Back from a panel builder who equips indoor 6 and 10 kV substations. They want an empty, floor-standing housing for one switchgear cell, with a front door and a low-voltage wiring duct above it. They fit the electrical gear themselves. 600 a year.

**Row.** Cells stand side by side against the wall of a locked, unheated room. The neighbours fix width 1,000, depth 1,000 and height 2,080 mm, and M10 side bolts 25 mm from front and back at heights 200, 1,050 and 1,700. Floor anchors: four M12, 904 x 420 mm apart. With everything shut, nothing stands out more than 60 mm in front.

**Gear.**
- Load-break switch: 600 N, centre of mass 250 mm ahead of its fixings, M12 bolts 800 mm apart at heights 1,170 and 1,570.
- Support insulator: M12, on the centreline at 450.
- Two hand drives left of the doorway, centred at 990 and 1,370. Each needs an opening 42 x 104 and four M8 on 70 x 120, and is pushed with 250 N.
- One cable, 40 to 65 mm thick; hold 100 N of its weight.

**Service.** Clear doorway 600 x 1,450 mm or more; door opens at least 100 degrees. The switch's gap must be seen before unlocking. A 30 mm bundle of wires runs from cell to cell and is reached while the busbars are live. Its cover stays where it is left and lifts with 60 N or less. Fault gas must leave away from the operator.

**Earthing.** 20 kA for 1 s to an M10 terminal; at most 0.1 ohm from any metal piece.

**Mass and cost.** Four people carry it in: 120 kg at most. Works cost: 420 euros.

The maker is an enclosure firm with welding bays, a powder line, lathes, mills, saws, lasers, punches and press brakes, and the usual suppliers of castings, mouldings, extrusions, plating and fittings.

---

**What the row and the gear ask for**

The outside is fixed, so the work lies in mass, doorway, drives and earthing. Two load cases matter.
- Switch: 600 N x 250 mm = 150 N·m. Over 400 mm between its fixing rows, that is 375 N pulling out at the top and pushing in below, with the weight on top.
- Drive: 250 N pushing a front post backwards.

**1. An open frame**

A closed cabinet comes to mind first. Two sides and a back of about 1 x 2.08 m in 1.5 mm steel weigh 3 x 2.08 x 1.5 x 7.85 = 73 kg. Added to an open housing of about 105 kg, they break the 120 kg limit. The wall already covers the back, so back, sides and top stay open for the carry-in. But neighbours of this make are open too, with live parts in reach from this doorway: before release, a side partition between the posts of each cell (0.9 x 1.86 x 1.5 x 7.85 = about 20 kg), fitted in place before the next cell closes that side, and a panel for the free end of a row must be added, and their clearance to live parts worked out. Fault gas then has a free way up behind the duct, and the front stays sheeted.

**2. Galvanised sheet, riveted**

A welded frame would lose its zinc at each seam and need a coating afterwards. The cost aim speaks against that, and paint in the joints would spoil the earthing. So frame and duct are folded from galvanised DX51D and joined by 111 blind rivets.

The sheet is 2 mm. The four posts and two side bases weigh about 37 kg. At 3 mm they alone would add 18 kg and take the housing to about 123 kg. Only the equipment rails, at 3 mm, and the cable strap, at 4 mm, are thicker.

**3. Drives in the post**

The drives belong left of the doorway. A separate panel for them would add a piece and its joints, so they go in the left front post. Its face is 145 mm wide, and the right one matches. With 23 mm rebates, the doorway is 1,000 - 2 x 168 = 664 mm.

Take the post as a beam between base and header, with no help from the side rails. At 1,050 mm height the moment is 250 x 990 x 770 / 1,760 = 108,000 N·mm. The section through a drive slot has about 4,200 mm³, so the stress is 26 N/mm². I reckon with a yield of 140 for this sheet. Side rails at 880 and 1,420 mm take the push to the rear posts.

**4. Side joints that keep the row closed**

The webs of the side members run through slits into the posts and lie flat on their side walls, so the rivets work in shear. The 48 side rivets are countersunk at 120 degrees, because proud heads would hold neighbouring cells apart.

**5. Rails for the switch**

Three hat-section rails, 104 high and 35 deep, bolt to the rear posts with two M8 an end. Suppose all 375 N pulled at mid-span: 375 x 968 / 4 = 90,750 N·mm. On about 3,900 mm³ at the M12 hole, that is 23 N/mm². A flat 3 mm strip of the same height has 156 mm³ and would see 580 N/mm².

The bolts enter hexagonal rivet nuts from the front, since the back faces a wall. Where the posts close the rails from behind, the switch gets clinch nuts M12.

**6. An earth path without rivets**

A 40 x 10 steel bar bolts across all three rails and carries the M10 terminal. Beside an 11 mm hole it has 29 x 10 = 290 mm². At 20,000 / 290 = 69 A/mm² for 1 s, it heats to roughly 300 °C, below zinc's melting point. Copper would need less section, but costs several times as much per kilogram; the cost aim decides for steel. The painted door and flap each get a 6 mm² lead on a bare-collared weld stud.

**7. A flush door on hidden hinges**

The door is a 1.5 mm pan, 702 x 1,676 mm, with 4 mm gaps. Surface hinges could be undone from outside. Concealed ones keep their pins inside the folded edge, 9 mm behind the face. At 116 degrees the door lies on the post's bend over its whole height, so the stop does not twist it.

Two key locks turn their cams behind the left rebate with 12 mm of lap. A 90 x 85 window sits at 1,378 mm, level with the middle of the switch.

**8. A duct whose cover stays put**

Tray and screen form a metal wall between the wires and the busbars. A lift-off cover would have to be put somewhere; a prop needs a free hand. The flap therefore gets two folding stays with friction knees. It is lifted by a pull 16 mm from its free edge, as the lock's knob sits too near the hinges. Three disc springs in series press each knee with about 740 N, for an estimated 1.6 N·m.

The tightest angle is near 65 degrees, where the knee turns 1.47 times as fast as the flap. There the stays hold 2 x 1.6 x 1.47 = 4.7 N·m against a weight of about 3.2 N·m.

**9. A strap that suits any cable**

A bowed strap of 4 mm S235 slides on two M8 x 60 bolts. Loose, it leaves 75 mm at its crown; its slopes admit a cable of 73 mm. Fully home, it leaves 33.5 mm.

**How each family is made at 600 a year**

- *Posts, sill, header, ties, rails, duct:* turret punched and folded. This asks for inside radii near the sheet's thickness and reliefs at the bends. No tooling has to be paid off.
- *Gussets, corner plates, strap, stay links and brackets:* lasered, folded where needed, tumbled. The strap, cut from bare sheet, is then zinc plated.
- *Door and flap:* lasered and folded from DC01; studs go into bare sheet, then 80 microns of powder.
- *Earth bar:* sawn, drilled, zinc plated.
- *Stay rivets:* turned; their shoulders set the end pivots' play and the springs' travel.
- *Pane:* routed polycarbonate.
- *Bought:* hinges, locks, handle, flap pull, springs, fasteners.

**Order of assembly**

1. Set the rivet nuts in the rear posts; rivet on ties and gussets.
2. Bolt on the rails, then the earth bar.
3. Rivet the side members to the rear posts.
4. Rivet up the front frame with its corner plates, fit the door's frame leaves, and join it to the sides.
5. Bolt in cable rail and strap.
6. Rivet on the tray, fit the stays, rivet on the screen.
7. Hang the equipped door and flap; push in the pins.
8. Fasten the stays to the flap, clip the pins, connect the leads, check swing and continuity.

**Check against the hand-over note**

- Row sizes, side bolts, anchors, gear fixings: met. Frame and duct together are 1,000 x 1,000 x 2,080 mm, with side holes 25 mm from front and back at 200, 1,050 and 1,700, and anchors on 904 x 420. The switch has M12 800 apart at 1,170 and 1,570, the insulator M12 at 450, the drives 42 x 104 and M8 on 70 x 120 at 990 and 1,370.
- Projection, 60 mm: met; the flap's pull stands out 49, its lock's knob 47, the door handle 40.
- Switch, 600 N: met, 23 N/mm² from the pull and about 10 more from the weight, against a yield of 140.
- Drive, 250 N: met for the post as a beam, 26 N/mm² against 140. The flat face around the slots is to be tested.
- Cable, 40 to 65 mm: met. Holding 100 N: to be tested. A strap of the rails' 3 mm sheet would start to bend at 140 x (24 x 3² / 6) / 62 = 81 N a bolt, and at a friction of 0.2 would hold only 4 x 81 x 0.2 = 65 N. In 4 mm S235 it bends at 235 x (24 x 4² / 6) / 62 = 243 N a bolt and holds 4 x 243 x 0.2 = 194 N. Even so it cannot be tightened to a torque: how far to turn the bolts, and what keeps them from working loose, must be settled before release.
- Doorway: met, 664 x 1,638 mm; about 650 wide past the lock cams with the door at 90 degrees.
- Door angle: met, 116 degrees. Holding the door open: missed. Beyond about 100 it reaches in front of the next cell, at the stop in front of that cell's drives, and nothing holds it open. It can swing onto whoever works there: before release it needs a stay that locks it just past 100 degrees. Where the stay is anchored, clear of the doorway and the gear, and how it is released have to be worked out.
- View of the gap: to be tested with the switch fitted; the window is level with the switch's middle.
- Wires: met, 35 mm between stay feet and screen, which shields the busbars.
- Cover: to be tested. At full height the stays and the weight resist with an estimated 6.4 + 3.4 = 9.8 N·m. At the lock's knob that would take 9.8 / 0.150 = 65 N, over the target; at the pull it takes 9.8 / 0.187 = 52 N. Shut, the stay brackets clear the tray's lip by only 5.2 mm, and sag takes about 1 of that.
- Fault gas: free way up behind the duct, but not shown to spare the operator; whether door, pane and locks withstand the pressure has to be worked out, then tested. No arc rating is claimed.
- Live parts of the next cell: missed, as they can be reached through the open side. The fixings of the partition and end panel, the way through for the row's busbars and the clearances have to be worked out with the buyer's layout of the gear.
- 20 kA: met by the bar's section; joints to be tested. 0.1 ohm: to be tested, as much of the frame is bonded through riveted laps, and the painted pane retainer only through its nuts. The stay links run on nylon washers and loose pivots, so a sure earth path for them has still to be designed.
- Unheated room: not shown; frame and duct are galvanised, but the zinc thickness against condensation has yet to be specified.
- Mass: met, about 105 kg, with the partition carried in separately.
- Cost: not costed. Pre-galvanised sheet, no welded frame, the steel bar and standard fittings serve it. The sum against 420 euros is still to be done, with the partition and door stay in it.

Three pieces required before release are not in the model yet: the side partition, the end panel and the door stay.

design.py (build123d, millimetres) builds the pieces and their assembly, and ends with product, the parts list, where each made piece names the folder of its shop programs. Its other words: bodies: what moves as one, the first standing still; joins: how the copies of a body hold; joints: a tree, each at 0 in the pose drawn; holds_by: the pair that keeps a setting, or hand, or load; flexible: thin and springy; stops: copies that meet at the end of a range; loops: pins that close a linkage; order: each copy with the way it comes from, and how far; show: about six seconds of the product at work; set: formed after fitting; carries: the load of its use; yearly: how many are made in a year; spec: the ratings, loads, sizes and flows of such a product; harnesses: wires and cables with their ends, holds and runs, cut to length. Part 1 of 2:

FILE: design.py
from itertools import pairwise
from math import acos, atan2, degrees, hypot, radians, tan

from build123d import *


# Cell
WIDTH, HEIGHT, FRAME_H = 1000, 2080, 1860
DEPTH = 1000
HALF = WIDTH / 2
T, RAIL_T, PAN_T = 2, 3, 1.5  # sheet of the frame, of the equipment rails, and of door and flap
BEND_R = 2
SEAM = 0.5  # between edges that butt
EAR = BEND_R + T + 1  # a flat ear or a relief keeps this far from the outside of a bend
RIVET_HOLE, PIVOT_HOLE = 5, 6.2
M5_STUD, M6_STUD, M10_STUD = 5, 6, 10  # clinch studs take a hole of their own size
M5_HOLE, M8_HOLE, M10_HOLE, M12_HOLE = 5.5, 9, 11, 13  # ISO 273
SIDES = (-1, 1)
LEFT, RIGHT, FRONT, BACK, DOWN, UP = (-1, 0, 0), (1, 0, 0), (0, -1, 0), (0, 1, 0), (0, 0, -1), (0, 0, 1)

# Front frame
POST_FACE, POST_STRIP, REVEAL, REBATE = 145, 42, 24, 23
POST_D, LIP = 50, 32
LIP_X, DOORWAY_X = HALF - LIP / 2, HALF - POST_FACE
SILL_H, HEADER_H = 96, 80
HEADER_Z = FRAME_H - HEADER_H
MARGIN = 15  # rivet to edge
CORNER_COLUMNS = (MARGIN, 55, 115)
DRIVE_X, DRIVE_Z, DRIVE_SLOT, DRIVE_BOLTS = 57, (990, 1370), (42, 104), (70, 120)  # hand drives, four M8 each
TAG_X, TAG_Z, TAG_PITCH, HEADER_TAG = 74, 150, 20, 62  # pairs of holes for tags
ROW_Z = (200, 1050, 1700)  # M10 bolts to the next cell

# Rear frame and rails
REAR_POST_W, REAR_LIP, TIE_H, UPSTAND, TIE_X = 120, 38, 100, 40, 450
REAR_Y, REAR_X = DEPTH - POST_D, HALF - REAR_POST_W
TIE_RIVET_X, TIE_RIVET_Z = REAR_X + LIP / 2, (MARGIN, TIE_H - MARGIN, HEADER_Z + MARGIN, FRAME_H - MARGIN)
GUSSET, GUSSET_CUT, GUSSET_FLANGE, GUSSET_Y = 135, 35, 26, DEPTH - 10
GUSSET_RIVETS, GUSSET_RIVET_Z = (55, 115), 16
GUSSET_RIVET_Y = GUSSET_Y - GUSSET_RIVET_Z
GUSSET_POST_Z = [z for a in GUSSET_RIVETS for z in (TIE_H + a, HEADER_Z - a)]
GUSSET_TIE_X = [s * (REAR_X - a) for s in SIDES for a in GUSSET_RIVETS]
RAIL_Z, RAIL_H, CROWN_H, CROWN_D, RAIL_BOLTS = (450, 1170, 1570), 104, 50, 35, 80
SWITCH_HOLES, SWITCH_NUT_X, SWITCH_SLOT_X, SWITCH_SLOT = (-300, 0), 400, -212, 28  # switch frame, M12
SWITCH_NUT_HOLE = 17  # clinch nuts M12, where the posts close the rails from behind
RAIL_BOLT_Z = [z + s * RAIL_BOLTS / 2 for z in RAIL_Z for s in SIDES]
RIVET_NUT_HOLE, RIVET_NUT_HEAD = 11, 1.5  # hexagonal rivet nuts M8
RAIL_Y = REAR_Y - RIVET_NUT_HEAD
CROWN_Y = RAIL_Y - CROWN_D
SPARE_Z = (815, 1295, 1375)  # spare holes for rivet nuts

# Sides: each member's web runs on through a slit into the post, and is riveted flat to its side wall
BASE_H, BASE_FOOT, SIDE_FLANGE = 120, 66, 30
SIDE_RAIL_H, SIDE_RAIL_FLANGE, SIDE_RAIL_Z = 50, 15, (880, 1420)
SIDE_MEMBERS = [(0, BASE_H), *[(z, SIDE_RAIL_H) for z in SIDE_RAIL_Z], (HEADER_Z, HEADER_H)]  # lower edge and height
SIDE_RIVET_PITCH = 18
SINK_D, SINK_ANGLE = 9.5, 120  # the side rivets lie flush, so that cells close up in a row
SINK_H = SINK_D / 2 / tan(radians(SINK_ANGLE / 2))  # to the cone's point
ANCHOR_HOLE, ANCHOR_Y, ANCHOR_IN = 14, 210, 46  # M12 floor anchors, with nothing above them
LIFT_HOLE, LIFT_Y = 25, 340  # for four sling hooks, in the top ties' webs

# Earth bar: bolted across all three rails; 290 mm2 beside a hole carry 20 kA for 1 s
EARTH_W, EARTH_T, EARTH_X, EARTH_END = 40, 10, -442, 20
EARTH_Z, SHEATH_Z = 270, 330  # bolt M10 for the station's earth lug, and a hole for the cable sheath's
EARTH_HOLES = (EARTH_Z, SHEATH_Z, *RAIL_Z)
EARTH_SPAN = (EARTH_Z - EARTH_END, RAIL_Z[-1] + EARTH_END)
WASHER_T = 2.5  # the lug goes flat on the bar, under a wide washer and a conical one

# Cable rail and strap: the strap slides on its bolts, and grips cables of 36 to 73
CABLE_X, CABLE_Y, CABLE_TOP, CABLE_FACE, CABLE_STEP = 450, 750, 120, 60, 24
CABLE_BOLT_X, CABLE_BOLT_Y = LIP_X - T, (25, 95)
CABLE_SLOT_Z, CABLE_SLOT, CABLE_SLOT_PITCH = 92, 96, 168
STRAP_L, STRAP_W, STRAP_BOW, STRAP_MOUTH, STRAP_CROWN, STRAP_BOLT_X = 150, 24, 36, 92, 32, 62
STRAP_T, STRAP_OFF = 4, 43  # in S235 the strap bends at 243 N a bolt

# Wiring duct
DUCT_D, TRAY_LIP, TRAY_BACK, SCREEN_LIP = 100, 26, 75, 21
TRAY_RIVETS = [(x, POST_D / 2) for x in (-420, -140, 140, 420)]
SCREEN_RIVET_X, SCREEN_RIVET_Z = (-450, 0, 450), 58
DUCT_JOINT_X, DUCT_JOINT_Z = 488, 115
WIRE_Y, WIRE_TIE_X = 80, (-440, -150, 150, 440)  # holes for push-in cable ties, which keep the wires behind the stays
GLAND_HOLE, GLAND_X = 20.4, -390  # gland M20 for the wires to the drives

# Concealed cabinet hinges: the pin lies along y inside the pan's folded edge, x runs to the free edge and z inward
PIN_D, PIN_IN = 6, 9
SEAT = REVEAL - PIN_IN  # from the pin to the face that carries the frame leaf
LEAF_L, LEAF_W, LEAF_T, LEAF_STUD_X, LEAF_PITCH = 80, 20, 3, 2, 30
LEAF_STUDS, STUD_L = [(LEAF_STUD_X, s * LEAF_PITCH) for s in SIDES], 12
FORK_W, FORK_L, FORK_H, FORK_NOSE, FORK_STUDS = 36, 56, 15, 6, (20, 40)
KNUCKLE_R, KNUCKLE_L, NECK_X = 5, FORK_W - 2 * T - 0.4, 3
PIN_HEAD, PIN_HEAD_H, PIN_L, PIN_CHAMFER = 9, 2, 40, 0.5
GROOVE_D, GROOVE_W, GROOVE_Z = 5, 0.8, FORK_W + 0.8  # for a clip DIN 6799 5

# Door and flap: x from the hinged edge, y along it, z inward from the outer face
PAN_D, DOOR_GAP = 19, 4
DOOR_W, DOOR_H, DOOR_Z = 2 * (DOORWAY_X - DOOR_GAP), HEADER_Z - SILL_H - 2 * DOOR_GAP, (HEADER_Z + SILL_H) / 2
DOOR_HINGES, DOOR_OPEN = (-690, 0, 690), 90
POST_CORNER = (DOOR_GAP + PIN_IN + BEND_R + T, PIN_IN - BEND_R - T)  # from the pin to the centre of the post's bend
DOOR_MOST = degrees(atan2(*POST_CORNER) + acos((PIN_IN + BEND_R + T) / hypot(*POST_CORNER)))  # the door lies on that bend from top to bottom
FLAP_L = WIDTH - 6  # leaves a gap to the next cell's flap
FLAP_W, FLAP_OPEN, FLAP_PIN_Z = 212, 85, HEIGHT - T - PIN_IN
FLAP_HINGES = (-350, 350)
LOCK_D, LOCK_FLATS, LOCK_L, LOCK_HEAD_H, LOCK_NUT_H, PLUG_D, PLUG_L = 22, 20, 18, 4.5, 5, 16, 18.2
CAM_L, CAM_W, CAM_T, CAM_LAP = 45, 20, 4, 12
CAM_GRIP, CAM_RAMP = REVEAL + T, (7, 3)  # ramps on the cam's edges draw the door onto the rebate
DOOR_LOCK_X, DOOR_LOCK_Y = DOOR_W + DOOR_GAP - REBATE - CAM_L + CAM_LAP, 500
FLAP_LOCK_X = HEIGHT - T - FRAME_H - TRAY_LIP - CAM_L + CAM_LAP
WINDOW, WINDOW_AT = (90, 85), (DOOR_W / 2, 440)
PANE, PANE_T, PANE_R, PANE_HOLE, PANE_STUDS = (140, 135), 3, 10, 11.5, (112, 107)
PANE_SPACER_D = 10  # steel spacers in the pane's holes take the nuts' force
DOOR_BOND, POST_BOND_Z, BOND_COLLAR = (100, -705), 320, 2  # M6 studs of the door's bonding lead
FLAP_BOND, SCREEN_BOND = (70, -200), (280, 60)  # and of the flap's
DOOR_PIN = Plane((DOOR_W / 2 - PIN_IN, PIN_IN, DOOR_Z), LEFT, BACK).location
FLAP_PIN = Plane((0, -SEAT, FLAP_PIN_Z), DOWN, BACK).location

# Handle
HANDLE_L, HANDLE_H, HANDLE_FOOT, GRIP_T, FINGER, HANDLE_SCREWS = 145, 40, 20, 12, 20, 120
HANDLE_W, HANDLE_THREAD = 24, 10
PULL_AT, PULL_D, PULL_H = (FLAP_W - 16, 60), 30, 25  # near the flap's free edge, where 52 N lift it, and beside the lock's knob
PULL_NECK_D, PULL_NECK_H = 16, 15

# Flap stays: the end pivots run free; at the knee three disc springs in series press the links on a nylon washer, for 1.6 N m
LINK_L, LINK_W, LINK_TAB, KNEE_HOLE = 146, 20, 12, 10.2
BRACKET_W, BRACKET_FOOT, BRACKET_H, BRACKET_R, BRACKET_HOLE_X, BRACKET_PITCH = 36, 24, 26, 8, 14, 18
BRACKET_ROOT, BRACKET_TAPER = 12, 60  # the upright narrows, to pass over the tray's lip as the flap shuts
NYLON_T, FRICTION_T, PIVOT_PLAY, TAIL_PLAY = 1.6, 2, 0.3, 0.2
DISCS, DISC_T, DISC_FREE, DISC_TRAVEL = 3, 0.8, 1.35, 0.4  # the knee rivet's shoulder sets the travel
DISC_H, DISC_BITE = DISC_FREE - DISC_TRAVEL, 0.15  # as fitted, and how far the stack is drawn into what it presses
DISC_DRAWN = DISC_H + 2 * DISC_BITE / DISCS
PIVOT_TAIL, KNEE_TAIL = 4, 5
PIVOT_RIVET = (9, 1.5, 6, T + NYLON_T + PIVOT_PLAY, PIVOT_TAIL)  # head across and high, shoulder across and long, tail
KNEE_RIVET = (14, 2, 10, DISCS * DISC_H + T + FRICTION_T, KNEE_TAIL)
UPSET_D, UPSET_H = 1.5, 0.5  # a rivet's closing head, in diameters of its tail
LAYERS = (0, T + NYLON_T, 2 * T + NYLON_T + FRICTION_T, 3 * T + 2 * NYLON_T + FRICTION_T)
STAY_X, STAY_Y, STAY_REACH = 490, 45, 174
STAY_FOOT_X = STAY_X - LAYERS[3]

# Clinch studs M5; those of door and flap go into the bare sheet, and the powder coat covers their heads
TRAY_STUDS = [(s * (STAY_FOOT_X - BRACKET_HOLE_X), STAY_Y + k * BRACKET_PITCH / 2) for s in SIDES for k in SIDES]
WINDOW_STUDS = [(WINDOW_AT[0] + s * PANE_STUDS[0] / 2, WINDOW_AT[1] + k * PANE_STUDS[1] / 2) for s in SIDES for k in SIDES]
DOOR_STUDS = [(PIN_IN + x, y) for y in DOOR_HINGES for x in FORK_STUDS]
FLAP_STUDS = [(PIN_IN + x, y) for y in FLAP_HINGES for x in FORK_STUDS]
STAY_STUDS = [(STAY_REACH + k * BRACKET_PITCH / 2, s * (STAY_X - BRACKET_HOLE_X)) for s in SIDES for k in SIDES]

ON, UNDER = (Align.CENTER, Align.CENTER, Align.MIN), (Align.CENTER, Align.CENTER, Align.MAX)


class Folded(BaseSketchObject):
    """Section of a folded sheet, t thick with inside radius r: the metal lies left of the path."""

    def __init__(self, *path, t=T, r=BEND_R):
        near = [Vector(p) for p in path]
        lefts = [Vector(UP).cross(b - a).normalized() for a, b in pairwise(near)]
        turns = list(zip(lefts[:1] + lefts, lefts + lefts[-1:]))
        far = [p + (a + b) * t / (1 + a.dot(b)) for p, (a, b) in zip(near, turns)]
        radii = [r + t if a.cross(b).Z > 0 else r for a, b in turns[1:-1]]
        face = Face(Wire.make_polygon(near + far[::-1]))
        for corner, radius in zip(near[1:-1] + far[1:-1], radii + [2 * r + t - other for other in radii]):
            face = face.fillet_2d(radius, [face.vertices().sort_by_distance(corner)[0]])
        super().__init__(face)


def facing(axis, points):
    return [Plane(p, z_dir=axis).location for p in points]


def holes(d, axis, points):
    """Round holes through the one wall that each point lies on."""
    with Locations(*facing(axis, points)):
        Cylinder(d / 2, 4 * T, mode=Mode.SUBTRACT)


def block(xs, ys, zs, mode=Mode.ADD):
    with Locations((min(xs), min(ys), min(zs))):
        Box(*[abs(b - a) for a, b in (xs, ys, zs)], align=Align.MIN, mode=mode)


def notch(xs, ys, zs):
    block(xs, ys, zs, Mode.SUBTRACT)


def pan(width, length, near, far, t):
    """A sheet from x = 0 to width with four flanges toward +z and relieved corners."""
    relief, gap, end = BEND_R + t + 1, t + 0.3, length / 2
    with BuildPart() as folded:
        with BuildSketch(Plane.XZ):
            Folded((0, near), (0, 0), (width, 0), (width, far), t=t)
        extrude(amount=end - relief, both=True)
        with BuildSketch(Plane.YZ.offset(relief)):
            Folded((-end, near), (-end, 0), (end, 0), (end, near), t=t)
        extrude(amount=width - 2 * relief)
        for x, y, high in ((0, -end, near), (width - t, end - t, far)):  # above the reliefs the flanges close the corners
            block((x, x + t), (gap - end, end - gap), (relief, high))
            block((gap, width - gap), (y, y + t), (relief, near))
    return folded.part


def swung(pin, angle):
    return pin * Rot(Y=angle) * Pos(-PIN_IN, 0, -PIN_IN)


def corner_rivets(height):
    """Rivets of a front corner, from the cell's corner: those in the post, and those in the sill or header."""
    rows = (MARGIN, height - MARGIN)
    in_post = [(MARGIN, z) for z in rows] + [(x, height + MARGIN) for x in CORNER_COLUMNS[1:]]
    return in_post, [(x, z) for x in CORNER_COLUMNS[1:] for z in rows]


def side_rivets(height):
    """Rivets at one end of a side member: across the post's side wall, and up from the member's lower edge."""
    rows = (MARGIN, height - MARGIN) if height > SIDE_RAIL_H else (height / 2,)
    return [((POST_D + s * SIDE_RIVET_PITCH) / 2, z) for s in SIDES for z in rows]


SIDE_RIVETS = [(y, low + z) for low, height in SIDE_MEMBERS for y, z in side_rivets(height)]


def side_joints(lip_y):
    """In a post's side wall: slits beside the lip for the side members, their countersunk holes, and the holes to the next cell."""
    for low, height in SIDE_MEMBERS:
        notch((0, EAR), (lip_y - EAR, lip_y + EAR), (low, low + height))
    seats = [(0, y, z) for y, z in SIDE_RIVETS]
    holes(RIVET_HOLE, RIGHT, seats)
    with Locations(*facing(RIGHT, seats)):
        Cone(SINK_D / 2, 0, SINK_H, align=ON, mode=Mode.SUBTRACT)
    holes(M10_HOLE, RIGHT, [(0, POST_D / 2, z) for z in ROW_Z])


def front_post():
    hinge_x = POST_FACE + DOOR_GAP + PIN_IN + LEAF_STUD_X
    with BuildPart() as post:
        with BuildSketch():
            Folded((LIP, POST_D), (0, POST_D), (0, 0), (POST_FACE, 0), (POST_FACE, REVEAL), (POST_FACE + REBATE, REVEAL))
        extrude(amount=FRAME_H)
        for zs in ((0, SILL_H + SEAM), (HEADER_Z - SEAM, FRAME_H)):  # sill and header lie flush in these
            notch((POST_STRIP, HALF), (0, POST_D), zs)
        holes(RIVET_HOLE, BACK, [(x, 0, z) for x, z in corner_rivets(SILL_H)[0]])
        holes(RIVET_HOLE, BACK, [(x, 0, FRAME_H - z) for x, z in corner_rivets(HEADER_H)[0]])
        holes(M5_HOLE, BACK, [(hinge_x, REVEAL, DOOR_Z + z + k * LEAF_PITCH) for z in DOOR_HINGES for k in (-1, 0, 1)])
        side_joints(POST_D)
    return post.part


def make_left_post():
    with BuildPart() as post:
        add(front_post())
        with BuildSketch(Plane.XZ), Locations(*[(DRIVE_X, z) for z in DRIVE_Z]):
            RectangleRounded(*DRIVE_SLOT, 5)
            with GridLocations(*DRIVE_BOLTS, 2, 2):
                Circle(M8_HOLE / 2)
        extrude(amount=-T, mode=Mode.SUBTRACT)
        holes(7, BACK, [(TAG_X + s * TAG_PITCH / 2, 0, TAG_Z) for s in SIDES])
    return post.part


def make_right_post():
    with BuildPart() as post:
        add(front_post().mirror(Plane.YZ))
        holes(M6_STUD, BACK, [(-LIP / 2, POST_D, POST_BOND_Z)])
    return post.part


def front_member(height):
    """Sill or header, its outer flange on z = 0 and its rebate toward the doorway."""
    with BuildPart() as member:
        with BuildSketch(Plane.YZ):
            Folded((REVEAL, height + REBATE), (REVEAL, height), (0, height), (0, 0), (POST_D, 0))
        extrude(amount=HALF - POST_STRIP - SEAM, both=True)
        for s in SIDES:
            reveal_end = s * (DOORWAY_X - SEAM)
            notch((s * (DOORWAY_X - REBATE - SEAM), s * HALF), (REVEAL + T - EAR, POST_D), (EAR, HEIGHT))
            notch((reveal_end, s * HALF), (0, POST_D), (height - EAR, HEIGHT))
            block((reveal_end + s * T, s * (HALF - POST_STRIP - SEAM)), (0, T), (height - EAR, height))
            holes(RIVET_HOLE, BACK, [(s * (HALF - x), 0, z) for x, z in corner_rivets(height)[1]])
    return member.part


def make_sill():
    return front_member(SILL_H)


def make_header():
    with BuildPart() as header:
        add(front_member(HEADER_H))
        holes(RIVET_HOLE, UP, TRAY_RIVETS)
        holes(RIVET_HOLE, BACK, [(s * TAG_PITCH / 2, 0, HEADER_TAG) for s in SIDES])
    return header.part


def corner_plate(height):
    in_post, in_member = corner_rivets(height)
    with BuildPart() as plate:
        with BuildSketch():
            with Locations((EAR, EAR)):
                RectangleRounded(CORNER_COLUMNS[-1] + MARGIN - EAR, height + 2 * MARGIN - EAR, 4, align=Align.MIN)
            with Locations(*in_post, *in_member):
                Circle(RIVET_HOLE / 2, mode=Mode.SUBTRACT)
        extrude(amount=T / 2, both=True)
    return plate.part


def make_sill_plate():
    return corner_plate(SILL_H)


def make_header_plate():
    return corner_plate(HEADER_H)


def make_left_rear_post():
    with BuildPart() as post:
        with BuildSketch():
            Folded((REAR_POST_W - LIP, 0), (REAR_POST_W, 0), (REAR_POST_W, POST_D), (0, POST_D), (0, 0), (REAR_LIP, 0))
        extrude(amount=FRAME_H)
        with BuildSketch(Plane.XZ), Locations(*[(LIP / 2, z) for z in (*RAIL_BOLT_Z, *SPARE_Z)]):
            RegularPolygon(RIVET_NUT_HOLE / 2, 6, major_radius=False, rotation=30)
        extrude(amount=-T, mode=Mode.SUBTRACT)
        holes(RIVET_HOLE, BACK, [(HALF - TIE_RIVET_X, 0, z) for z in TIE_RIVET_Z])
        holes(RIVET_HOLE, RIGHT, [(REAR_POST_W, GUSSET_RIVET_Y - REAR_Y, z) for z in GUSSET_POST_Z])
        side_joints(0)
    return post.part


def make_right_rear_post():
    return make_left_rear_post().mirror(Plane.YZ)


def rear_tie(height, *beyond):
    """A channel between the rear posts with an ear on each post's lip; the gussets sit at z = height."""
    with BuildPart() as tie:
        with BuildSketch(Plane.YZ):
            Folded(*beyond, (POST_D - T, height), (-T, height), (-T, 0), (POST_D - T, 0))
        extrude(amount=REAR_X - SEAM, both=True)
        block((-TIE_X, TIE_X), (-T, 0), (EAR, height - EAR))
        holes(RIVET_HOLE, BACK, [(s * TIE_RIVET_X, 0, z) for s in SIDES for z in (MARGIN, height - MARGIN)])
        holes(RIVET_HOLE, UP, [(x, GUSSET_RIVET_Y - REAR_Y, height) for x in GUSSET_TIE_X])
    return tie.part


def make_rear_bottom_tie():
    with BuildPart() as tie:
        add(rear_tie(TIE_H, (POST_D - T, TIE_H + UPSTAND)))
        holes(RIVET_HOLE, BACK, [(0, POST_D, TIE_H + UPSTAND / 2)])
    return tie.part


def make_rear_top_tie():
    return rear_tie(HEADER_H)


def make_gusset():
    with BuildPart() as gusset:
        with BuildSketch(Plane.YZ.offset(GUSSET_CUT)):
            Folded((0, GUSSET_FLANGE), (0, 0), (EAR, 0))
        extrude(amount=GUSSET - GUSSET_CUT)
        mirror(about=Plane((0, 0, 0), z_dir=(1, -1, 0)))
        with BuildSketch():
            Polygon((GUSSET_CUT, EAR), (GUSSET, EAR), (EAR, GUSSET), (EAR, GUSSET_CUT), align=None)
        extrude(amount=T)
        holes(M10_HOLE, UP, [(GUSSET_CUT, GUSSET_CUT)])
        holes(RIVET_HOLE, BACK, [(a, 0, GUSSET_RIVET_Z) for a in GUSSET_RIVETS])
        holes(RIVET_HOLE, RIGHT, [(0, a, GUSSET_RIVET_Z) for a in GUSSET_RIVETS])
    return gusset.part


def side_member(height, lower, upper):
    """A channel with x upward and z inward, whose web ends in a flat ear inside each post."""
    with BuildPart() as member:
        with BuildSketch(Plane.XZ):
            Folded((0, lower), (0, 0), (height, 0), (height, upper))
        extrude(amount=DEPTH / 2 - POST_D - SEAM, both=True)
        block((EAR, height - EAR), (EAR - DEPTH / 2, DEPTH / 2 - EAR), (0, T))
        holes(RIVET_HOLE, UP, [(x, s * (DEPTH / 2 - y)) for y, x in side_rivets(height) for s in SIDES])
    return member.part


def make_side_base():
    with BuildPart() as base:
        add(side_member(BASE_H, BASE_FOOT, SIDE_FLANGE))
        holes(ANCHOR_HOLE, RIGHT, [(0, s * ANCHOR_Y, ANCHOR_IN) for s in SIDES])
        holes(M8_HOLE, RIGHT, [(BASE_H, s * (CABLE_Y + y - DEPTH / 2), HALF - T - CABLE_BOLT_X) for s in SIDES for y in CABLE_BOLT_Y])
    return base.part


def make_side_rail():
    return side_member(SIDE_RAIL_H, SIDE_RAIL_FLANGE, SIDE_RAIL_FLANGE)


def make_side_top_tie():
    with BuildPart() as tie:
        add(side_member(HEADER_H, SIDE_FLANGE, SIDE_FLANGE))
        holes(LIFT_HOLE, UP, [(HEADER_H / 2, s * LIFT_Y) for s in SIDES])
    return tie.part


def hat_rail(hole_xs):
    edge, crown = RAIL_H / 2, CROWN_H / 2
    with BuildPart() as rail:
        with BuildSketch(Plane.YZ):
            Folded((-RAIL_T, edge), (-RAIL_T, crown), (-CROWN_D, crown), (-CROWN_D, -crown), (-RAIL_T, -crown), (-RAIL_T, -edge), t=RAIL_T, r=RAIL_T)
        extrude(amount=HALF - T, both=True)
        holes(M8_HOLE, BACK, [(s * LIP_X, 0, k * RAIL_BOLTS / 2) for s in SIDES for k in SIDES])
        holes(M12_HOLE, BACK, [(x, -CROWN_D, 0) for x in hole_xs])
        holes(M10_STUD, BACK, [(s * EARTH_X, -CROWN_D, 0) for s in SIDES])  # the earth bar's stud, at either end
    return rail.part


def make_switch_rail():
    with BuildPart() as rail:
        add(hat_rail(SWITCH_HOLES))
        holes(SWITCH_NUT_HOLE, BACK, [(s * SWITCH_NUT_X, -CROWN_D, 0) for s in SIDES])
        with BuildSketch(Plane.XZ), Locations((SWITCH_SLOT_X, 0)):
            SlotOverall(SWITCH_SLOT, M12_HOLE)
        extrude(amount=CROWN_D, mode=Mode.SUBTRACT)
    return rail.part


def make_insulator_rail():
    return hat_rail([0])


def make_earth_bar():
    with BuildPart() as bar:
        block((-EARTH_W / 2, EARTH_W / 2), (-EARTH_T, 0), EARTH_SPAN)
        with Locations(*facing(BACK, [(0, 0, z) for z in EARTH_HOLES])):
            Hole(M10_HOLE / 2)
    return bar.part


def make_cable_rail():
    top, step = BASE_H + T, BASE_H + T - CABLE_FACE
    with BuildPart() as rail:
        with BuildSketch(Plane.YZ):
            Folded((CABLE_TOP, top - 20), (CABLE_TOP, top), (0, top), (0, step), (CABLE_STEP, step), (CABLE_STEP, T + 2 * SEAM))
        extrude(amount=CABLE_X, both=True)
        block((T - HALF, HALF - T), (EAR, CABLE_TOP - EAR), (BASE_H, top))  # ears on the side bases
        holes(M8_HOLE, UP, [(s * CABLE_BOLT_X, y, top) for s in SIDES for y in CABLE_BOLT_Y])
        with BuildSketch(Plane.XZ), Locations((0, CABLE_SLOT_Z)):
            with GridLocations(CABLE_SLOT_PITCH, 0, 3, 1):
                SlotOverall(CABLE_SLOT, M8_HOLE)
            with GridLocations(2 * STRAP_BOLT_X, 0, 2, 1):
                RegularPolygon(RIVET_NUT_HOLE / 2, 6, major_radius=False)
        extrude(amount=-T, mode=Mode.SUBTRACT)
    return rail.part


def make_cable_strap():
    half = [(STRAP_CROWN / 2, -STRAP_BOW), (STRAP_MOUTH / 2, -STRAP_T), (STRAP_L / 2, -STRAP_T)]
    with BuildPart() as strap:
        with BuildSketch():
            Folded(*[(-x, y) for x, y in half[::-1]], *half, t=STRAP_T, r=STRAP_T)
        extrude(amount=STRAP_W / 2, both=True)
        ends = strap.edges().filter_by(Axis.Y).group_by(Axis.X)
        fillet(ends[0] + ends[-1], 5)
        holes(M8_HOLE, BACK, [(s * STRAP_BOLT_X, -STRAP_T / 2, 0) for s in SIDES])
    return strap.part


def make_duct_tray():
    with BuildPart() as tray:
        with BuildSketch(Plane.YZ):
            Folded((0, TRAY_LIP), (0, 0), (DUCT_D + T, 0), (DUCT_D + T, TRAY_BACK))
        extrude(amount=HALF, both=True)
        holes(RIVET_HOLE, UP, TRAY_RIVETS)
        holes(M5_STUD, UP, TRAY_STUDS)
        holes(RIVET_HOLE, UP, [(x, WIRE_Y) for x in WIRE_TIE_X])
        holes(GLAND_HOLE, UP, [(GLAND_X, WIRE_Y)])
        holes(RIVET_HOLE, BACK, [(x, DUCT_D, SCREEN_RIVET_Z) for x in SCREEN_RIVET_X])
    return tray.part


def make_screen():
    top = HEIGHT - FRAME_H
    with BuildPart() as screen:
        with BuildSketch(Plane.YZ):
            Folded((DUCT_D, EAR), (DUCT_D, top), (0, top), (0, top - SCREEN_LIP))
        extrude(amount=HALF, both=True)
        holes(RIVET_HOLE, BACK, [(x, DUCT_D, SCREEN_RIVET_Z) for x in SCREEN_RIVET_X])
        holes(M5_HOLE, BACK, [(x + s * LEAF_PITCH, 0, FLAP_PIN_Z - LEAF_STUD_X - FRAME_H) for x in FLAP_HINGES for s in SIDES])
        holes(M8_HOLE, BACK, [(s * DUCT_JOINT_X, DUCT_D, DUCT_JOINT_Z) for s in SIDES])
        holes(M6_STUD, UP, [(*SCREEN_BOND, top)])
    return screen.part


def hinged_pan(width, length, hinges, locks, studs):
    """Door or flap. Its free flange is the deepest, and stops it when shut."""
    with BuildSketch() as cut_out:  # for a quarter-turn lock, 22.5 with four flats 20.2
        Circle(LOCK_D / 2 + 0.25)
        Rectangle(LOCK_FLATS + 0.2, LOCK_FLATS + 0.2, mode=Mode.INTERSECT)
    with BuildPart() as leaf:
        add(pan(width, length, PAN_D, REVEAL, PAN_T))
        for y in hinges:
            notch((0, PAN_T), (y - LEAF_L / 2 - 2, y + LEAF_L / 2 + 2), (PIN_IN - 2, PAN_D))
        with BuildSketch(), Locations(*locks):
            add(cut_out.sketch)
        extrude(amount=PAN_T, mode=Mode.SUBTRACT)
        holes(M5_STUD, UP, studs)
    return leaf.part


def make_door():
    with BuildPart() as door:
        add(hinged_pan(DOOR_W, DOOR_H, DOOR_HINGES, [(DOOR_LOCK_X, s * DOOR_LOCK_Y) for s in SIDES], WINDOW_STUDS + DOOR_STUDS))
        with BuildSketch(), Locations(WINDOW_AT):
            RectangleRounded(*WINDOW, 6)
        extrude(amount=PAN_T, mode=Mode.SUBTRACT)
        holes(M5_HOLE, UP, [(DOOR_LOCK_X, s * HANDLE_SCREWS / 2) for s in SIDES])
    return door.part


def make_flap():
    with BuildPart() as flap:
        add(hinged_pan(FLAP_W, FLAP_L, FLAP_HINGES, [(FLAP_LOCK_X, 0)], FLAP_STUDS + STAY_STUDS))
        holes(M5_HOLE, UP, [PULL_AT])
    return flap.part


def make_pane():
    with BuildPart() as pane:
        with BuildSketch():
            RectangleRounded(*PANE, PANE_R)
            with GridLocations(*PANE_STUDS, 2, 2):
                Circle(PANE_HOLE / 2, mode=Mode.SUBTRACT)
        extrude(amount=PANE_T)
    return pane.part


def make_pane_retainer():
    with BuildPart() as retainer:
        with BuildSketch():
            RectangleRounded(*PANE, PANE_R)
            RectangleRounded(*WINDOW, 6, mode=Mode.SUBTRACT)
            with GridLocations(*PANE_STUDS, 2, 2):
                Circle(M5_HOLE / 2, mode=Mode.SUBTRACT)
        extrude(amount=PAN_T)
    return retainer.part


def make_stay_bracket():
    with BuildPart() as bracket:
        with BuildSketch(Plane.XZ):
            Folded((0, BRACKET_ROOT), (0, 0), (BRACKET_FOOT, 0))
        extrude(amount=BRACKET_W / 2, both=True)
        with BuildSketch(Plane.YZ) as upright, Locations((0, BRACKET_ROOT)):
            Trapezoid(BRACKET_W, BRACKET_H + BRACKET_R - BRACKET_ROOT, BRACKET_TAPER, align=(Align.CENTER, Align.MIN))
            fillet(upright.vertices().group_by(Axis.Y)[-1], BRACKET_R)
        extrude(amount=T)
        holes(PIVOT_TAIL + TAIL_PLAY, RIGHT, [(0, 0, BRACKET_H)])
        holes(M5_HOLE, UP, [(BRACKET_HOLE_X, s * BRACKET_PITCH / 2) for s in SIDES])
    return bracket.part


def make_upper_link():
    with BuildPart() as link:
        with BuildSketch(), Locations((LINK_L / 2, 0)):
            SlotCenterToCenter(LINK_L, LINK_W)
        extrude(amount=T)
        holes(KNEE_HOLE, UP, [(0, 0)])
        holes(PIVOT_HOLE, UP, [(LINK_L, 0)])
    return link.part


def make_lower_link():
    """The tab beyond the knee meets the upper link's edge when the flap is fully raised."""
    tab = -LINK_W / 2 / tan(radians(KNEE_BEND / 2)) - T
    with BuildPart() as link:
        with BuildSketch(Plane.XZ):
            Folded((tab, LINK_TAB), (tab, 0), (LINK_L, 0))
        extrude(amount=LINK_W / 2, both=True)
        with Locations((LINK_L, 0)):
            Cylinder(LINK_W / 2, T, align=ON)
        holes(KNEE_TAIL + TAIL_PLAY, UP, [(0, 0)])
        holes(PIVOT_HOLE, UP, [(LINK_L, 0)])
    return link.part


def shoulder_rivet(head_d, head_h, d, length, tail, upset=True):
    """The shoulder stands on z = 0; the tail passes through one sheet and is upset behind it."""
    with BuildPart() as rivet:
        Cylinder(d / 2, length, align=ON)
        with Locations((0, 0, length)):
            Cylinder(head_d / 2, head_h, align=ON)
        Cylinder(tail / 2, T, align=UNDER)
        with Locations((0, 0, -T)):
            if upset:
                Cylinder(UPSET_D * tail / 2, UPSET_H * tail, align=UNDER)
            else:
                Cylinder(tail / 2, UPSET_D**2 * UPSET_H * tail, align=UNDER)
    return rivet.part


def make_pivot_rivet():
    return shoulder_rivet(*PIVOT_RIVET)


def make_knee_rivet():
    return shoulder_rivet(*KNEE_RIVET)


# Bought parts, drawn without the key, the clinch studs' heads and the nuts' teeth


def ring(bore, outside, height, align=ON):
    with BuildPart() as washer:
        Cylinder(outside / 2, height, align=align)
        Hole(bore / 2)
    return washer.part


def hexagon(flats, height):
    with BuildPart() as head:
        with BuildSketch():
            RegularPolygon(flats / 2, 6, major_radius=False)
        extrude(amount=height)
        Cone(0.48 * flats + height, 0.48 * flats, height, align=ON, mode=Mode.INTERSECT)
    return head.part


def make_handle():
    with BuildPart() as handle:
        with BuildSketch(Plane.YZ):
            SlotOverall(HANDLE_L, 2 * HANDLE_H)
        extrude(amount=HANDLE_W / 2, both=True)
        fillet(handle.edges().filter_by(Plane.YZ), 5)
        split(bisect_by=Plane.XY)
        with BuildSketch(Plane.YZ) as opening:
            Trapezoid(HANDLE_L - 2 * HANDLE_FOOT, HANDLE_H - GRIP_T, 87, align=(Align.CENTER, Align.MIN))
            fillet(opening.vertices().group_by(Axis.Y)[-1], 16)
            with Locations((0, HANDLE_H - GRIP_T + 2.5 - FINGER)), GridLocations(FINGER, 0, 4, 1):
                Circle(FINGER)
        extrude(amount=HANDLE_W, both=True, mode=Mode.SUBTRACT)
        with GridLocations(0, HANDLE_SCREWS, 1, 2):
            Cylinder(2.5, HANDLE_THREAD, align=ON, mode=Mode.SUBTRACT)
    return handle.part


def make_flap_pull():
    with BuildPart() as pull:
        with Locations((0, 0, PULL_NECK_H)):
            Cylinder(PULL_D / 2, PULL_H - PULL_NECK_H, align=ON)
        fillet(pull.edges().filter_by(GeomType.CIRCLE), 3)
        Cylinder(PULL_NECK_D / 2, PULL_NECK_H, align=ON)
        Cylinder(2.5, HANDLE_THREAD, align=ON, mode=Mode.SUBTRACT)
    return pull.part


def make_frame_leaf():
    """A solid knuckle on a base with two studs."""
    with BuildPart() as leaf:
        with BuildSketch(Plane.XY.offset(SEAT)):
            RectangleRounded(LEAF_W, LEAF_L, 3)
        extrude(amount=-LEAF_T)
        with BuildSketch(Plane.XZ):
            Circle(KNUCKLE_R)
            Polygon((NECK_X, -NECK_X), (LEAF_W / 2, NECK_X), (LEAF_W / 2, SEAT), (NECK_X, SEAT), align=None)
            Circle(PIVOT_HOLE / 2, mode=Mode.SUBTRACT)
        extrude(amount=KNUCKLE_L / 2, both=True)
        with Locations((0, 0, SEAT)), Locations(*LEAF_STUDS):
            Cylinder(M5_STUD / 2, STUD_L, align=ON)
    return leaf.part


def make_door_leaf():
    skin, ear = PAN_T - PIN_IN, FORK_W / 2
    with BuildPart() as leaf:
        with BuildSketch(Plane.YZ.offset(-FORK_NOSE)):
            Folded((-ear, skin + FORK_H), (-ear, skin), (ear, skin), (ear, skin + FORK_H), r=T / 2)
        extrude(amount=FORK_L)
        fillet(leaf.edges().filter_by(Axis.Y).group_by(Axis.Z)[-1], 4)
        holes(M5_HOLE, UP, [(x, 0, skin) for x in FORK_STUDS])
        holes(PIVOT_HOLE, BACK, [(0, s * ear, 0) for s in SIDES])
    return leaf.part


def make_hinge_pin():
    with BuildPart() as pin:
        Cylinder(PIN_HEAD / 2, PIN_HEAD_H, align=ON)
        Cylinder(PIN_D / 2, PIN_L, align=UNDER)
        chamfer(pin.edges().sort_by(Axis.Z)[0], PIN_CHAMFER)
        with Locations((0, 0, -GROOVE_Z)):
            Cylinder(PIN_D, GROOVE_W, align=UNDER, mode=Mode.SUBTRACT)
            Cylinder(GROOVE_D / 2, GROOVE_W, align=UNDER)
    return pin.part


def rivet_shank():
    """Of a blind rivet 4.8 x 10 with its mandrel, as set in two frame sheets."""
    with BuildPart() as shank:
        with BuildSketch(Plane.XZ):
            Polygon((0, 0), (0, -10), (2.2, -10), (3.5, -6), (3.5, -2 * T), (2.4, -2 * T), (2.4, 0), align=None)
        revolve(axis=Axis.Z)
    return shank.part


def make_rivet():
    with BuildPart() as rivet:
        with BuildSketch(Plane.XZ):
            with BuildLine():
                Polyline((1.5, 2), (1.5, 0.6), (0, 0.6), (0, 0), (5, 0), (5, 0.7))
                ThreePointArc((5, 0.7), (3.2, 1.6), (1.5, 2))
            make_face()
        revolve(axis=Axis.Z)
        add(rivet_shank())
    return rivet.part


def make_side_rivet():
    with BuildPart() as rivet:
        Cone(0, SINK_D / 2, SINK_H, align=UNDER)
        add(rivet_shank())
        Hole(1.5, 1)
    return rivet.part


def make_switch_nut():
    with BuildPart() as nut:
        Cylinder(10.3, 8.5, align=ON)
        Cylinder(SWITCH_NUT_HOLE / 2, 2.8, align=UNDER)
        Hole(6)
    return nut.part


def make_rivet_nut():
    """Hexagonal blind rivet nut M8, its neck folded to a collar behind the sheet."""
    with BuildPart() as nut:
        Cylinder(8, RIVET_NUT_HEAD, align=ON)
        with BuildSketch():
            RegularPolygon(RIVET_NUT_HOLE / 2 - 0.05, 6, major_radius=False, rotation=30)
        extrude(amount=-12.9)
        with Locations((0, 0, -T)):
            Cylinder(7.4, 2, align=UNDER)
        Hole(4)
    return nut.part


def make_bolt(d, length, flats, head, flange=0):
    with BuildPart() as bolt:
        add(hexagon(flats, head))
        Cylinder(d / 2, length, align=UNDER)
        chamfer(bolt.edges().sort_by(Axis.Z)[0], 0.6)
        if flange:
            Cylinder(flange / 2, 0.2 * d, align=ON)
    return bolt.part


def make_flange_nut(d, flats, flange):
    with BuildPart() as nut:
        add(hexagon(flats, d))
        Cylinder(flange / 2, 0.2 * d, align=ON)
        Hole(d / 2)
    return nut.part


def make_earth_nut():
    with BuildPart() as nut:
        add(hexagon(16, 8.4))
        Hole(5)
    return nut.part


def make_button_screw(d, length, head, socket):
    with BuildPart() as screw:
        Cylinder(head / 2, 0.55 * d, align=ON)
        fillet(screw.edges().sort_by(Axis.Z)[-1], 0.45 * d)
        Cylinder(d / 2, length, align=UNDER)
        with BuildSketch(Plane.XY.offset(0.55 * d)):
            RegularPolygon(socket / 2, 6, major_radius=False)
        extrude(amount=-0.33 * d, mode=Mode.SUBTRACT)
    return screw.part


def make_stud(d, length):
    with BuildPart() as stud:
        Cylinder(d / 2, length, align=ON)
        chamfer(stud.edges().sort_by(Axis.Z)[-1], 0.6)
    return stud.part


def make_bond_stud():
    """The lug lies on its collar, which stays bare."""
    with BuildPart() as stud:
        Cylinder(7, BOND_COLLAR, align=ON)
        add(make_stud(M6_STUD, STUD_L))
    return stud.part


def make_disc_spring():
    """As the knee rivet presses it."""
    with BuildPart() as disc:
        with BuildSketch(Plane.XZ):
            Polygon((10, 0), (10, DISC_T), (5.1, DISC_DRAWN), (5.1, DISC_DRAWN - DISC_T), align=None)
        revolve(axis=Axis.Z)
    return disc.part


def make_pin_clip():
    with BuildPart() as clip:
        add(ring(GROOVE_D, 11, 0.7))
        notch((0, 6), (-2.1, 2.1), (0, 1))
    return clip.part


def make_lock_barrel():
    with BuildPart() as barrel:
        Cylinder(LOCK_D / 2, LOCK_L, align=UNDER)
        Box(LOCK_FLATS, LOCK_FLATS, 2 * LOCK_L, mode=Mode.INTERSECT)
        Cylinder(14, LOCK_HEAD_H, align=ON)
        chamfer(barrel.edges().sort_by(Axis.Z)[-1], 2)
        Hole(PLUG_D / 2 + 0.05)
    return barrel.part


def make_lock_nut():
    with BuildPart() as nut:
        add(hexagon(27, LOCK_NUT_H))
        Hole(LOCK_D / 2)
    return nut.part


def make_lock_cam():
    """The cranked cam with its screw; its tip passes behind the rebate."""
    root, tip, (run, rise) = -PLUG_L - CAM_T, -CAM_GRIP - CAM_T, CAM_RAMP
    with BuildPart() as cam:
        with BuildSketch(Plane.XZ):
            Folded((0, root), (12, root), (22, tip), (CAM_L, tip), t=CAM_T)
        extrude(amount=CAM_W / 2, both=True)
        fillet(cam.edges().filter_by(Axis.Z).group_by(Axis.X)[-1], 3)
        with BuildSketch(Plane.YZ.offset(CAM_L)):
            Polygon((CAM_W / 2, -CAM_GRIP), (CAM_W / 2 - run, -CAM_GRIP), (CAM_W / 2, -CAM_GRIP - rise), align=None)
            mirror(about=Plane.YZ)
        extrude(amount=-CAM_LAP - run, mode=Mode.SUBTRACT)
        with Locations((0, 0, root)):
            Cylinder(CAM_W / 2, CAM_T, align=ON)
            add(hexagon(10, 4), rotation=(180, 0, 0))
    return cam.part


def make_key_plug():
    """With a double-bit drive."""
    with BuildPart() as plug:
        Cylinder(PLUG_D / 2, PLUG_L, align=UNDER)
        Cylinder(2.5, LOCK_HEAD_H, align=ON)
        Box(13, 2, LOCK_HEAD_H, align=ON)
    return plug.part


def make_wing_plug():
    with BuildPart() as plug:
        Cylinder(PLUG_D / 2, PLUG_L, align=UNDER)
        Cylinder(PLUG_D / 2, 8, align=ON)
        with BuildSketch(Plane.XY.offset(LOCK_HEAD_H + 0.5)):
            SlotOverall(24, 8)
        extrude(amount=18, taper=-3)
        fillet(plug.edges().group_by(Axis.Z)[-1], 1.5)
    return plug.part


# Places
GUSSETS = [Plane((s * REAR_X, GUSSET_Y, z), leg, FRONT).location for s, z, leg in ((-1, TIE_H, RIGHT), (1, TIE_H, UP), (1, HEADER_Z, LEFT), (-1, HEADER_Z, DOWN))]

DOOR, FLAP = swung(DOOR_PIN, DOOR_OPEN), swung(FLAP_PIN, FLAP_OPEN)
HINGES = [DOOR_PIN * Pos(Y=y) for y in DOOR_HINGES] + [FLAP_PIN * Pos(Y=y) for y in FLAP_HINGES]
FORKS = [DOOR * Pos(PIN_IN, y, PIN_IN) for y in DOOR_HINGES] + [FLAP * Pos(PIN_IN, y, PIN_IN) for y in FLAP_HINGES]
PINS = [hinge * Pos(Y=FORK_W / 2) * Rot(X=-90) for hinge in HINGES]
DOOR_LOCKS = [DOOR * Pos(DOOR_LOCK_X, s * DOOR_LOCK_Y) * Rot(X=180) for s in SIDES]
FLAP_LOCK = FLAP * Pos(FLAP_LOCK_X, 0) * Rot(X=180)
HANDLE = DOOR * Pos(DOOR_LOCK_X, 0) * Rot(X=180)
HANDLE_FEET = [DOOR * Pos(DOOR_LOCK_X, s * HANDLE_SCREWS / 2) for s in SIDES]
PULL_FOOT = FLAP * Pos(*PULL_AT)
PANE_SEAT = DOOR * Pos(*WINDOW_AT, PAN_T)

FLAP_BRACKETS = [FLAP * Pos(STAY_REACH, -s * STAY_X, PAN_T) * Rot(Z=s * 90) for s in SIDES]
TRAY_BRACKETS = [Pos(s * STAY_FOOT_X, STAY_Y, FRAME_H + T) * Rot(Z=90 + s * 90) for s in SIDES]
STAY_TOP = (FLAP * Pos(STAY_REACH, 0, PAN_T + BRACKET_H)).position
STAY_FOOT = Vector(0, STAY_Y, FRAME_H + T + BRACKET_H)
KNEE_BEND = 2 * degrees(acos((STAY_TOP - STAY_FOOT).length / 2 / LINK_L))
KNEE = STAY_FOOT + (STAY_TOP - STAY_FOOT).normalized().rotate(Axis.X, -KNEE_BEND / 2) * LINK_L


def on_stay(side, point, layer, toward=BACK):
    """A place on the outer face of one of a stay's four layers of sheet, with z inward."""
    return Plane(point + Vector(side * (STAY_X - LAYERS[layer]), 0, 0), toward, (-side, 0, 0)).location


def on_side(side, z):
    return Plane((side * (HALF - T), DEPTH / 2, z), UP, (-side, 0, 0)).location


def in_corner(side, z, up):
    return Plane((side * HALF, 1.5 * T, z), (-side, 0, 0), (0, side * up, 0)).location

# The faces that the stay rivets' shoulders stand on
PIVOTS = [place for s in SIDES for place in (on_stay(s, STAY_TOP, 0) * Pos(Z=T), on_stay(s, STAY_FOOT, 3) * Rot(X=180))]
KNEES = [on_stay(s, KNEE, 2) * Rot(X=180) for s in SIDES]
DISC_STACK = [Pos(Z=FRICTION_T + T - DISC_BITE + (n + n % 2) * DISC_DRAWN) * Rot(X=180 * n) for n in range(DISCS)]

# Each stud M5, and the height of its nut
CLINCH_STUDS = [(sheet * Pos(*p), grip) for sheet, points, grip in (
    (DOOR, WINDOW_STUDS, 2 * PAN_T + PANE_T), (DOOR, DOOR_STUDS, PAN_T + T),
    (FLAP, FLAP_STUDS + STAY_STUDS, PAN_T + T), (Pos(Z=FRAME_H), TRAY_STUDS, 2 * T)) for p in points]
HINGE_STUDS = [(hinge * Pos(*p, SEAT), T) for hinge in HINGES for p in LEAF_STUDS]

# Faces under the ring lugs of the bonding leads: door, flap, right post and screen
LUG_T = 1
LUGS = [DOOR * Pos(*DOOR_BOND, PAN_T + BOND_COLLAR), FLAP * Pos(*FLAP_BOND, PAN_T + BOND_COLLAR),
        *facing(BACK, [(LIP_X, POST_D, POST_BOND_Z)]), *facing(DOWN, [(*SCREEN_BOND, HEIGHT - T)])]
EARTH, *BAR_SEATS = facing(FRONT, [(EARTH_X, CROWN_Y - EARTH_T, z) for z in (EARTH_Z, *RAIL_Z)])

RIVET_NUTS = [Pos(s * LIP_X, REAR_Y, z) * Rot(X=90) for s in SIDES for z in RAIL_BOLT_Z]
STRAP_NUTS = [Plane((s * STRAP_BOLT_X, CABLE_Y, CABLE_SLOT_Z), UP, FRONT).location for s in SIDES]
SWITCH_NUTS = facing(BACK, [(s * SWITCH_NUT_X, CROWN_Y + RAIL_T, z) for z in RAIL_Z[1:] for s in SIDES])
RAIL_BOLT_SEATS = [nut * Pos(Z=RIVET_NUT_HEAD + RAIL_T) for nut in RIVET_NUTS]
CABLE_BOLT_SEATS = facing(UP, [(s * CABLE_BOLT_X, CABLE_Y + y, BASE_H + T) for s in SIDES for y in CABLE_BOLT_Y])
SIDE_RIVET_SEATS = [Plane((s * HALF, post + y, z), z_dir=(s, 0, 0)).location for post in (REAR_Y, 0) for s in SIDES for y, z in SIDE_RIVETS]

RIVETS = {  # the way that the heads face, and their seats
    "sill": (FRONT, [(s * (HALF - x), 0, z) for s in SIDES for part in corner_rivets(SILL_H) for x, z in part]),
    "header": (FRONT, [(s * (HALF - x), 0, FRAME_H - z) for s in SIDES for part in corner_rivets(HEADER_H) for x, z in part]),
    "rear ties": (FRONT, [(s * TIE_RIVET_X, REAR_Y - T, z) for s in SIDES for z in TIE_RIVET_Z]),
    "gussets left": (RIGHT, [(T - REAR_X, GUSSET_RIVET_Y, z) for z in GUSSET_POST_Z]),
    "gussets right": (LEFT, [(REAR_X - T, GUSSET_RIVET_Y, z) for z in GUSSET_POST_Z]),
    "gussets low": (UP, [(x, GUSSET_RIVET_Y, TIE_H + T) for x in GUSSET_TIE_X]),
    "gussets high": (DOWN, [(x, GUSSET_RIVET_Y, HEADER_Z - T) for x in GUSSET_TIE_X]),
    "tray": (UP, [(x, y, FRAME_H + T) for x, y in TRAY_RIVETS]),
    "screen": (FRONT, [(x, DUCT_D - T, FRAME_H + SCREEN_RIVET_Z) for x in SCREEN_RIVET_X]),
}

if __name__ == "__main__":
    sill_plate, header_plate, gusset, switch_rail = make_sill_plate(), make_header_plate(), make_gusset(), make_switch_rail()
    side_base, side_rail, side_top_tie = make_side_base(), make_side_rail(), make_side_top_tie()
    frame_leaf, door_leaf, hinge_pin, pin_clip = make_frame_leaf(), make_door_leaf(), make_hinge_pin(), make_pin_clip()
    stay_bracket, upper_link, lower_link = make_stay_bracket(), make_upper_link(), make_lower_link()
    lock_barrel, lock_nut, lock_cam, key_plug = make_lock_barrel(), make_lock_nut(), make_lock_cam(), make_key_plug()
    rivet, rivet_nut, rail_bolt, strap_bolt = make_rivet(), make_rivet_nut(), make_bolt(8, 20, 13, 8.1, 18), make_bolt(8, 60, 13, 5.3)
    nut_m5, nut_m6, nut_m8, nut_m10 = make_flange_nut(5, 8, 11.8), make_flange_nut(6, 10, 14.2), make_flange_nut(8, 13, 17.9), make_flange_nut(10, 15, 21.8)
    stud, earth_stud, bar_stud = make_stud(M5_STUD, STUD_L), make_stud(M6_STUD, STUD_L), make_stud(M10_STUD, 30)
    bond_stud, side_rivet, switch_nut = make_bond_stud(), make_side_rivet(), make_switch_nut()
    pivot_rivet, knee_rivet, pivot_washer = make_pivot_rivet(), make_knee_rivet(), ring(6.4, 12, NYLON_T)
    disc_spring, friction_washer = make_disc_spring(), ring(10.5, 20, FRICTION_T)
    handle_screw, pane_spacer = make_button_screw(5, 10, 9.5, 3), ring(5.3, PANE_SPACER_D, PANE_T)

    assembly = Compound(children=[
        Pos(-HALF, 0, 0) * make_left_post(),  # Left post-1
        Pos(HALF, 0, 0) * make_right_post(),  # Right post-1
        Pos(0, 0, 0) * make_sill(),  # Sill-1
        Pos(0, 0, FRAME_H) * Rot(Y=180) * make_header(),  # Header-1
        *[in_corner(s, 0, 1) * sill_plate for s in SIDES],  # Sill plate
        *[in_corner(s, FRAME_H, -1) * header_plate for s in SIDES],  # Header plate
        Pos(-HALF, REAR_Y, 0) * make_left_rear_post(),  # Left rear post-1
        Pos(HALF, REAR_Y, 0) * make_right_rear_post(),  # Right rear post-1
        Pos(0, REAR_Y, 0) * make_rear_bottom_tie(),  # Rear bottom tie-1
        Pos(0, REAR_Y, FRAME_H) * Rot(Y=180) * make_rear_top_tie(),  # Rear top tie-1
        *[place * gusset for place in GUSSETS],  # Gusset
        *[on_side(s, 0) * side_base for s in SIDES],  # Side base
        *[on_side(s, z) * side_rail for s in SIDES for z in SIDE_RAIL_Z],  # Side rail
        *[on_side(s, HEADER_Z) * side_top_tie for s in SIDES],  # Side top tie
        Pos(0, RAIL_Y, RAIL_Z[0]) * make_insulator_rail(),  # Insulator rail-1
        Pos(0, RAIL_Y, RAIL_Z[1]) * Rot(Y=180) * switch_rail,  # Switch rail-1
        Pos(0, RAIL_Y, RAIL_Z[2]) * switch_rail,  # Switch rail-2
        Pos(0, CABLE_Y, 0) * make_cable_rail(),  # Cable rail-1
        Pos(0, CABLE_Y - STRAP_OFF, CABLE_SLOT_Z) * make_cable_strap(),  # Cable strap-1
        Pos(EARTH_X, CROWN_Y, 0) * make_earth_bar(),  # Earth bar-1
        Pos(0, 0, FRAME_H) * make_duct_tray(),  # Duct tray-1
        Pos(0, 0, FRAME_H) * make_screen(),  # Screen-1
        DOOR * make_door(),  # Door-1
        FLAP * make_flap(),  # Flap-1
        PANE_SEAT * make_pane(),  # Pane-1
        PANE_SEAT * Pos(Z=PANE_T) * make_pane_retainer(),  # Pane retainer-1
        *[DOOR * Pos(*p, PAN_T) * pane_spacer for p in WINDOW_STUDS],  # Pane spacer
        HANDLE * make_handle(),  # Handle-1
        PULL_FOOT * Rot(X=180) * make_flap_pull(),  # Flap pull-1
        *[place * Pos(Z=PAN_T) * handle_screw for place in [*HANDLE_FEET, PULL_FOOT]],  # Handle screw
        *[place * frame_leaf for place in HINGES],  # Frame leaf
        *[place * door_leaf for place in FORKS],  # Door leaf
        *[place * hinge_pin for place in PINS],  # Hinge pin
        *[place * Pos(Z=-GROOVE_Z - GROOVE_W) * Rot(Z=-90) * pin_clip for place in PINS],  # Pin clip
        *[place * lock_barrel for place in DOOR_LOCKS],  # Door lock barrel
        *[place * key_plug for place in DOOR_LOCKS],  # Door lock plug
        *[place * Rot(Z=s * 90) * lock_cam for place, s in zip(DOOR_LOCKS, SIDES)],  # Door lock cam
        *[place * Pos(Z=-PAN_T) * Rot(X=180) * lock_nut for place in DOOR_LOCKS],  # Door lock nut
        FLAP_LOCK * lock_barrel,  # Flap lock barrel-1
        FLAP_LOCK * Rot(Z=90) * make_wing_plug(),  # Flap lock knob-1
        FLAP_LOCK * Rot(Z=90) * lock_cam,  # Flap lock cam-1
        FLAP_LOCK * Pos(Z=-PAN_T) * Rot(X=180) * lock_nut,  # Flap lock nut-1
        *[place * stay_bracket for place in TRAY_BRACKETS + FLAP_BRACKETS],  # Stay bracket
        *[on_stay(s, KNEE, 1, STAY_TOP - KNEE) * upper_link for s in SIDES],  # Upper link
        *[on_stay(s, KNEE, 2, STAY_FOOT - KNEE) * Pos(Z=T) * Rot(X=180) * lower_link for s in SIDES],  # Lower link
        *[place * knee_rivet for place in KNEES],  # Knee rivet
        *[place * layer * disc_spring for place in KNEES for layer in DISC_STACK],  # Disc spring
        *[place * friction_washer for place in KNEES],  # Friction washer
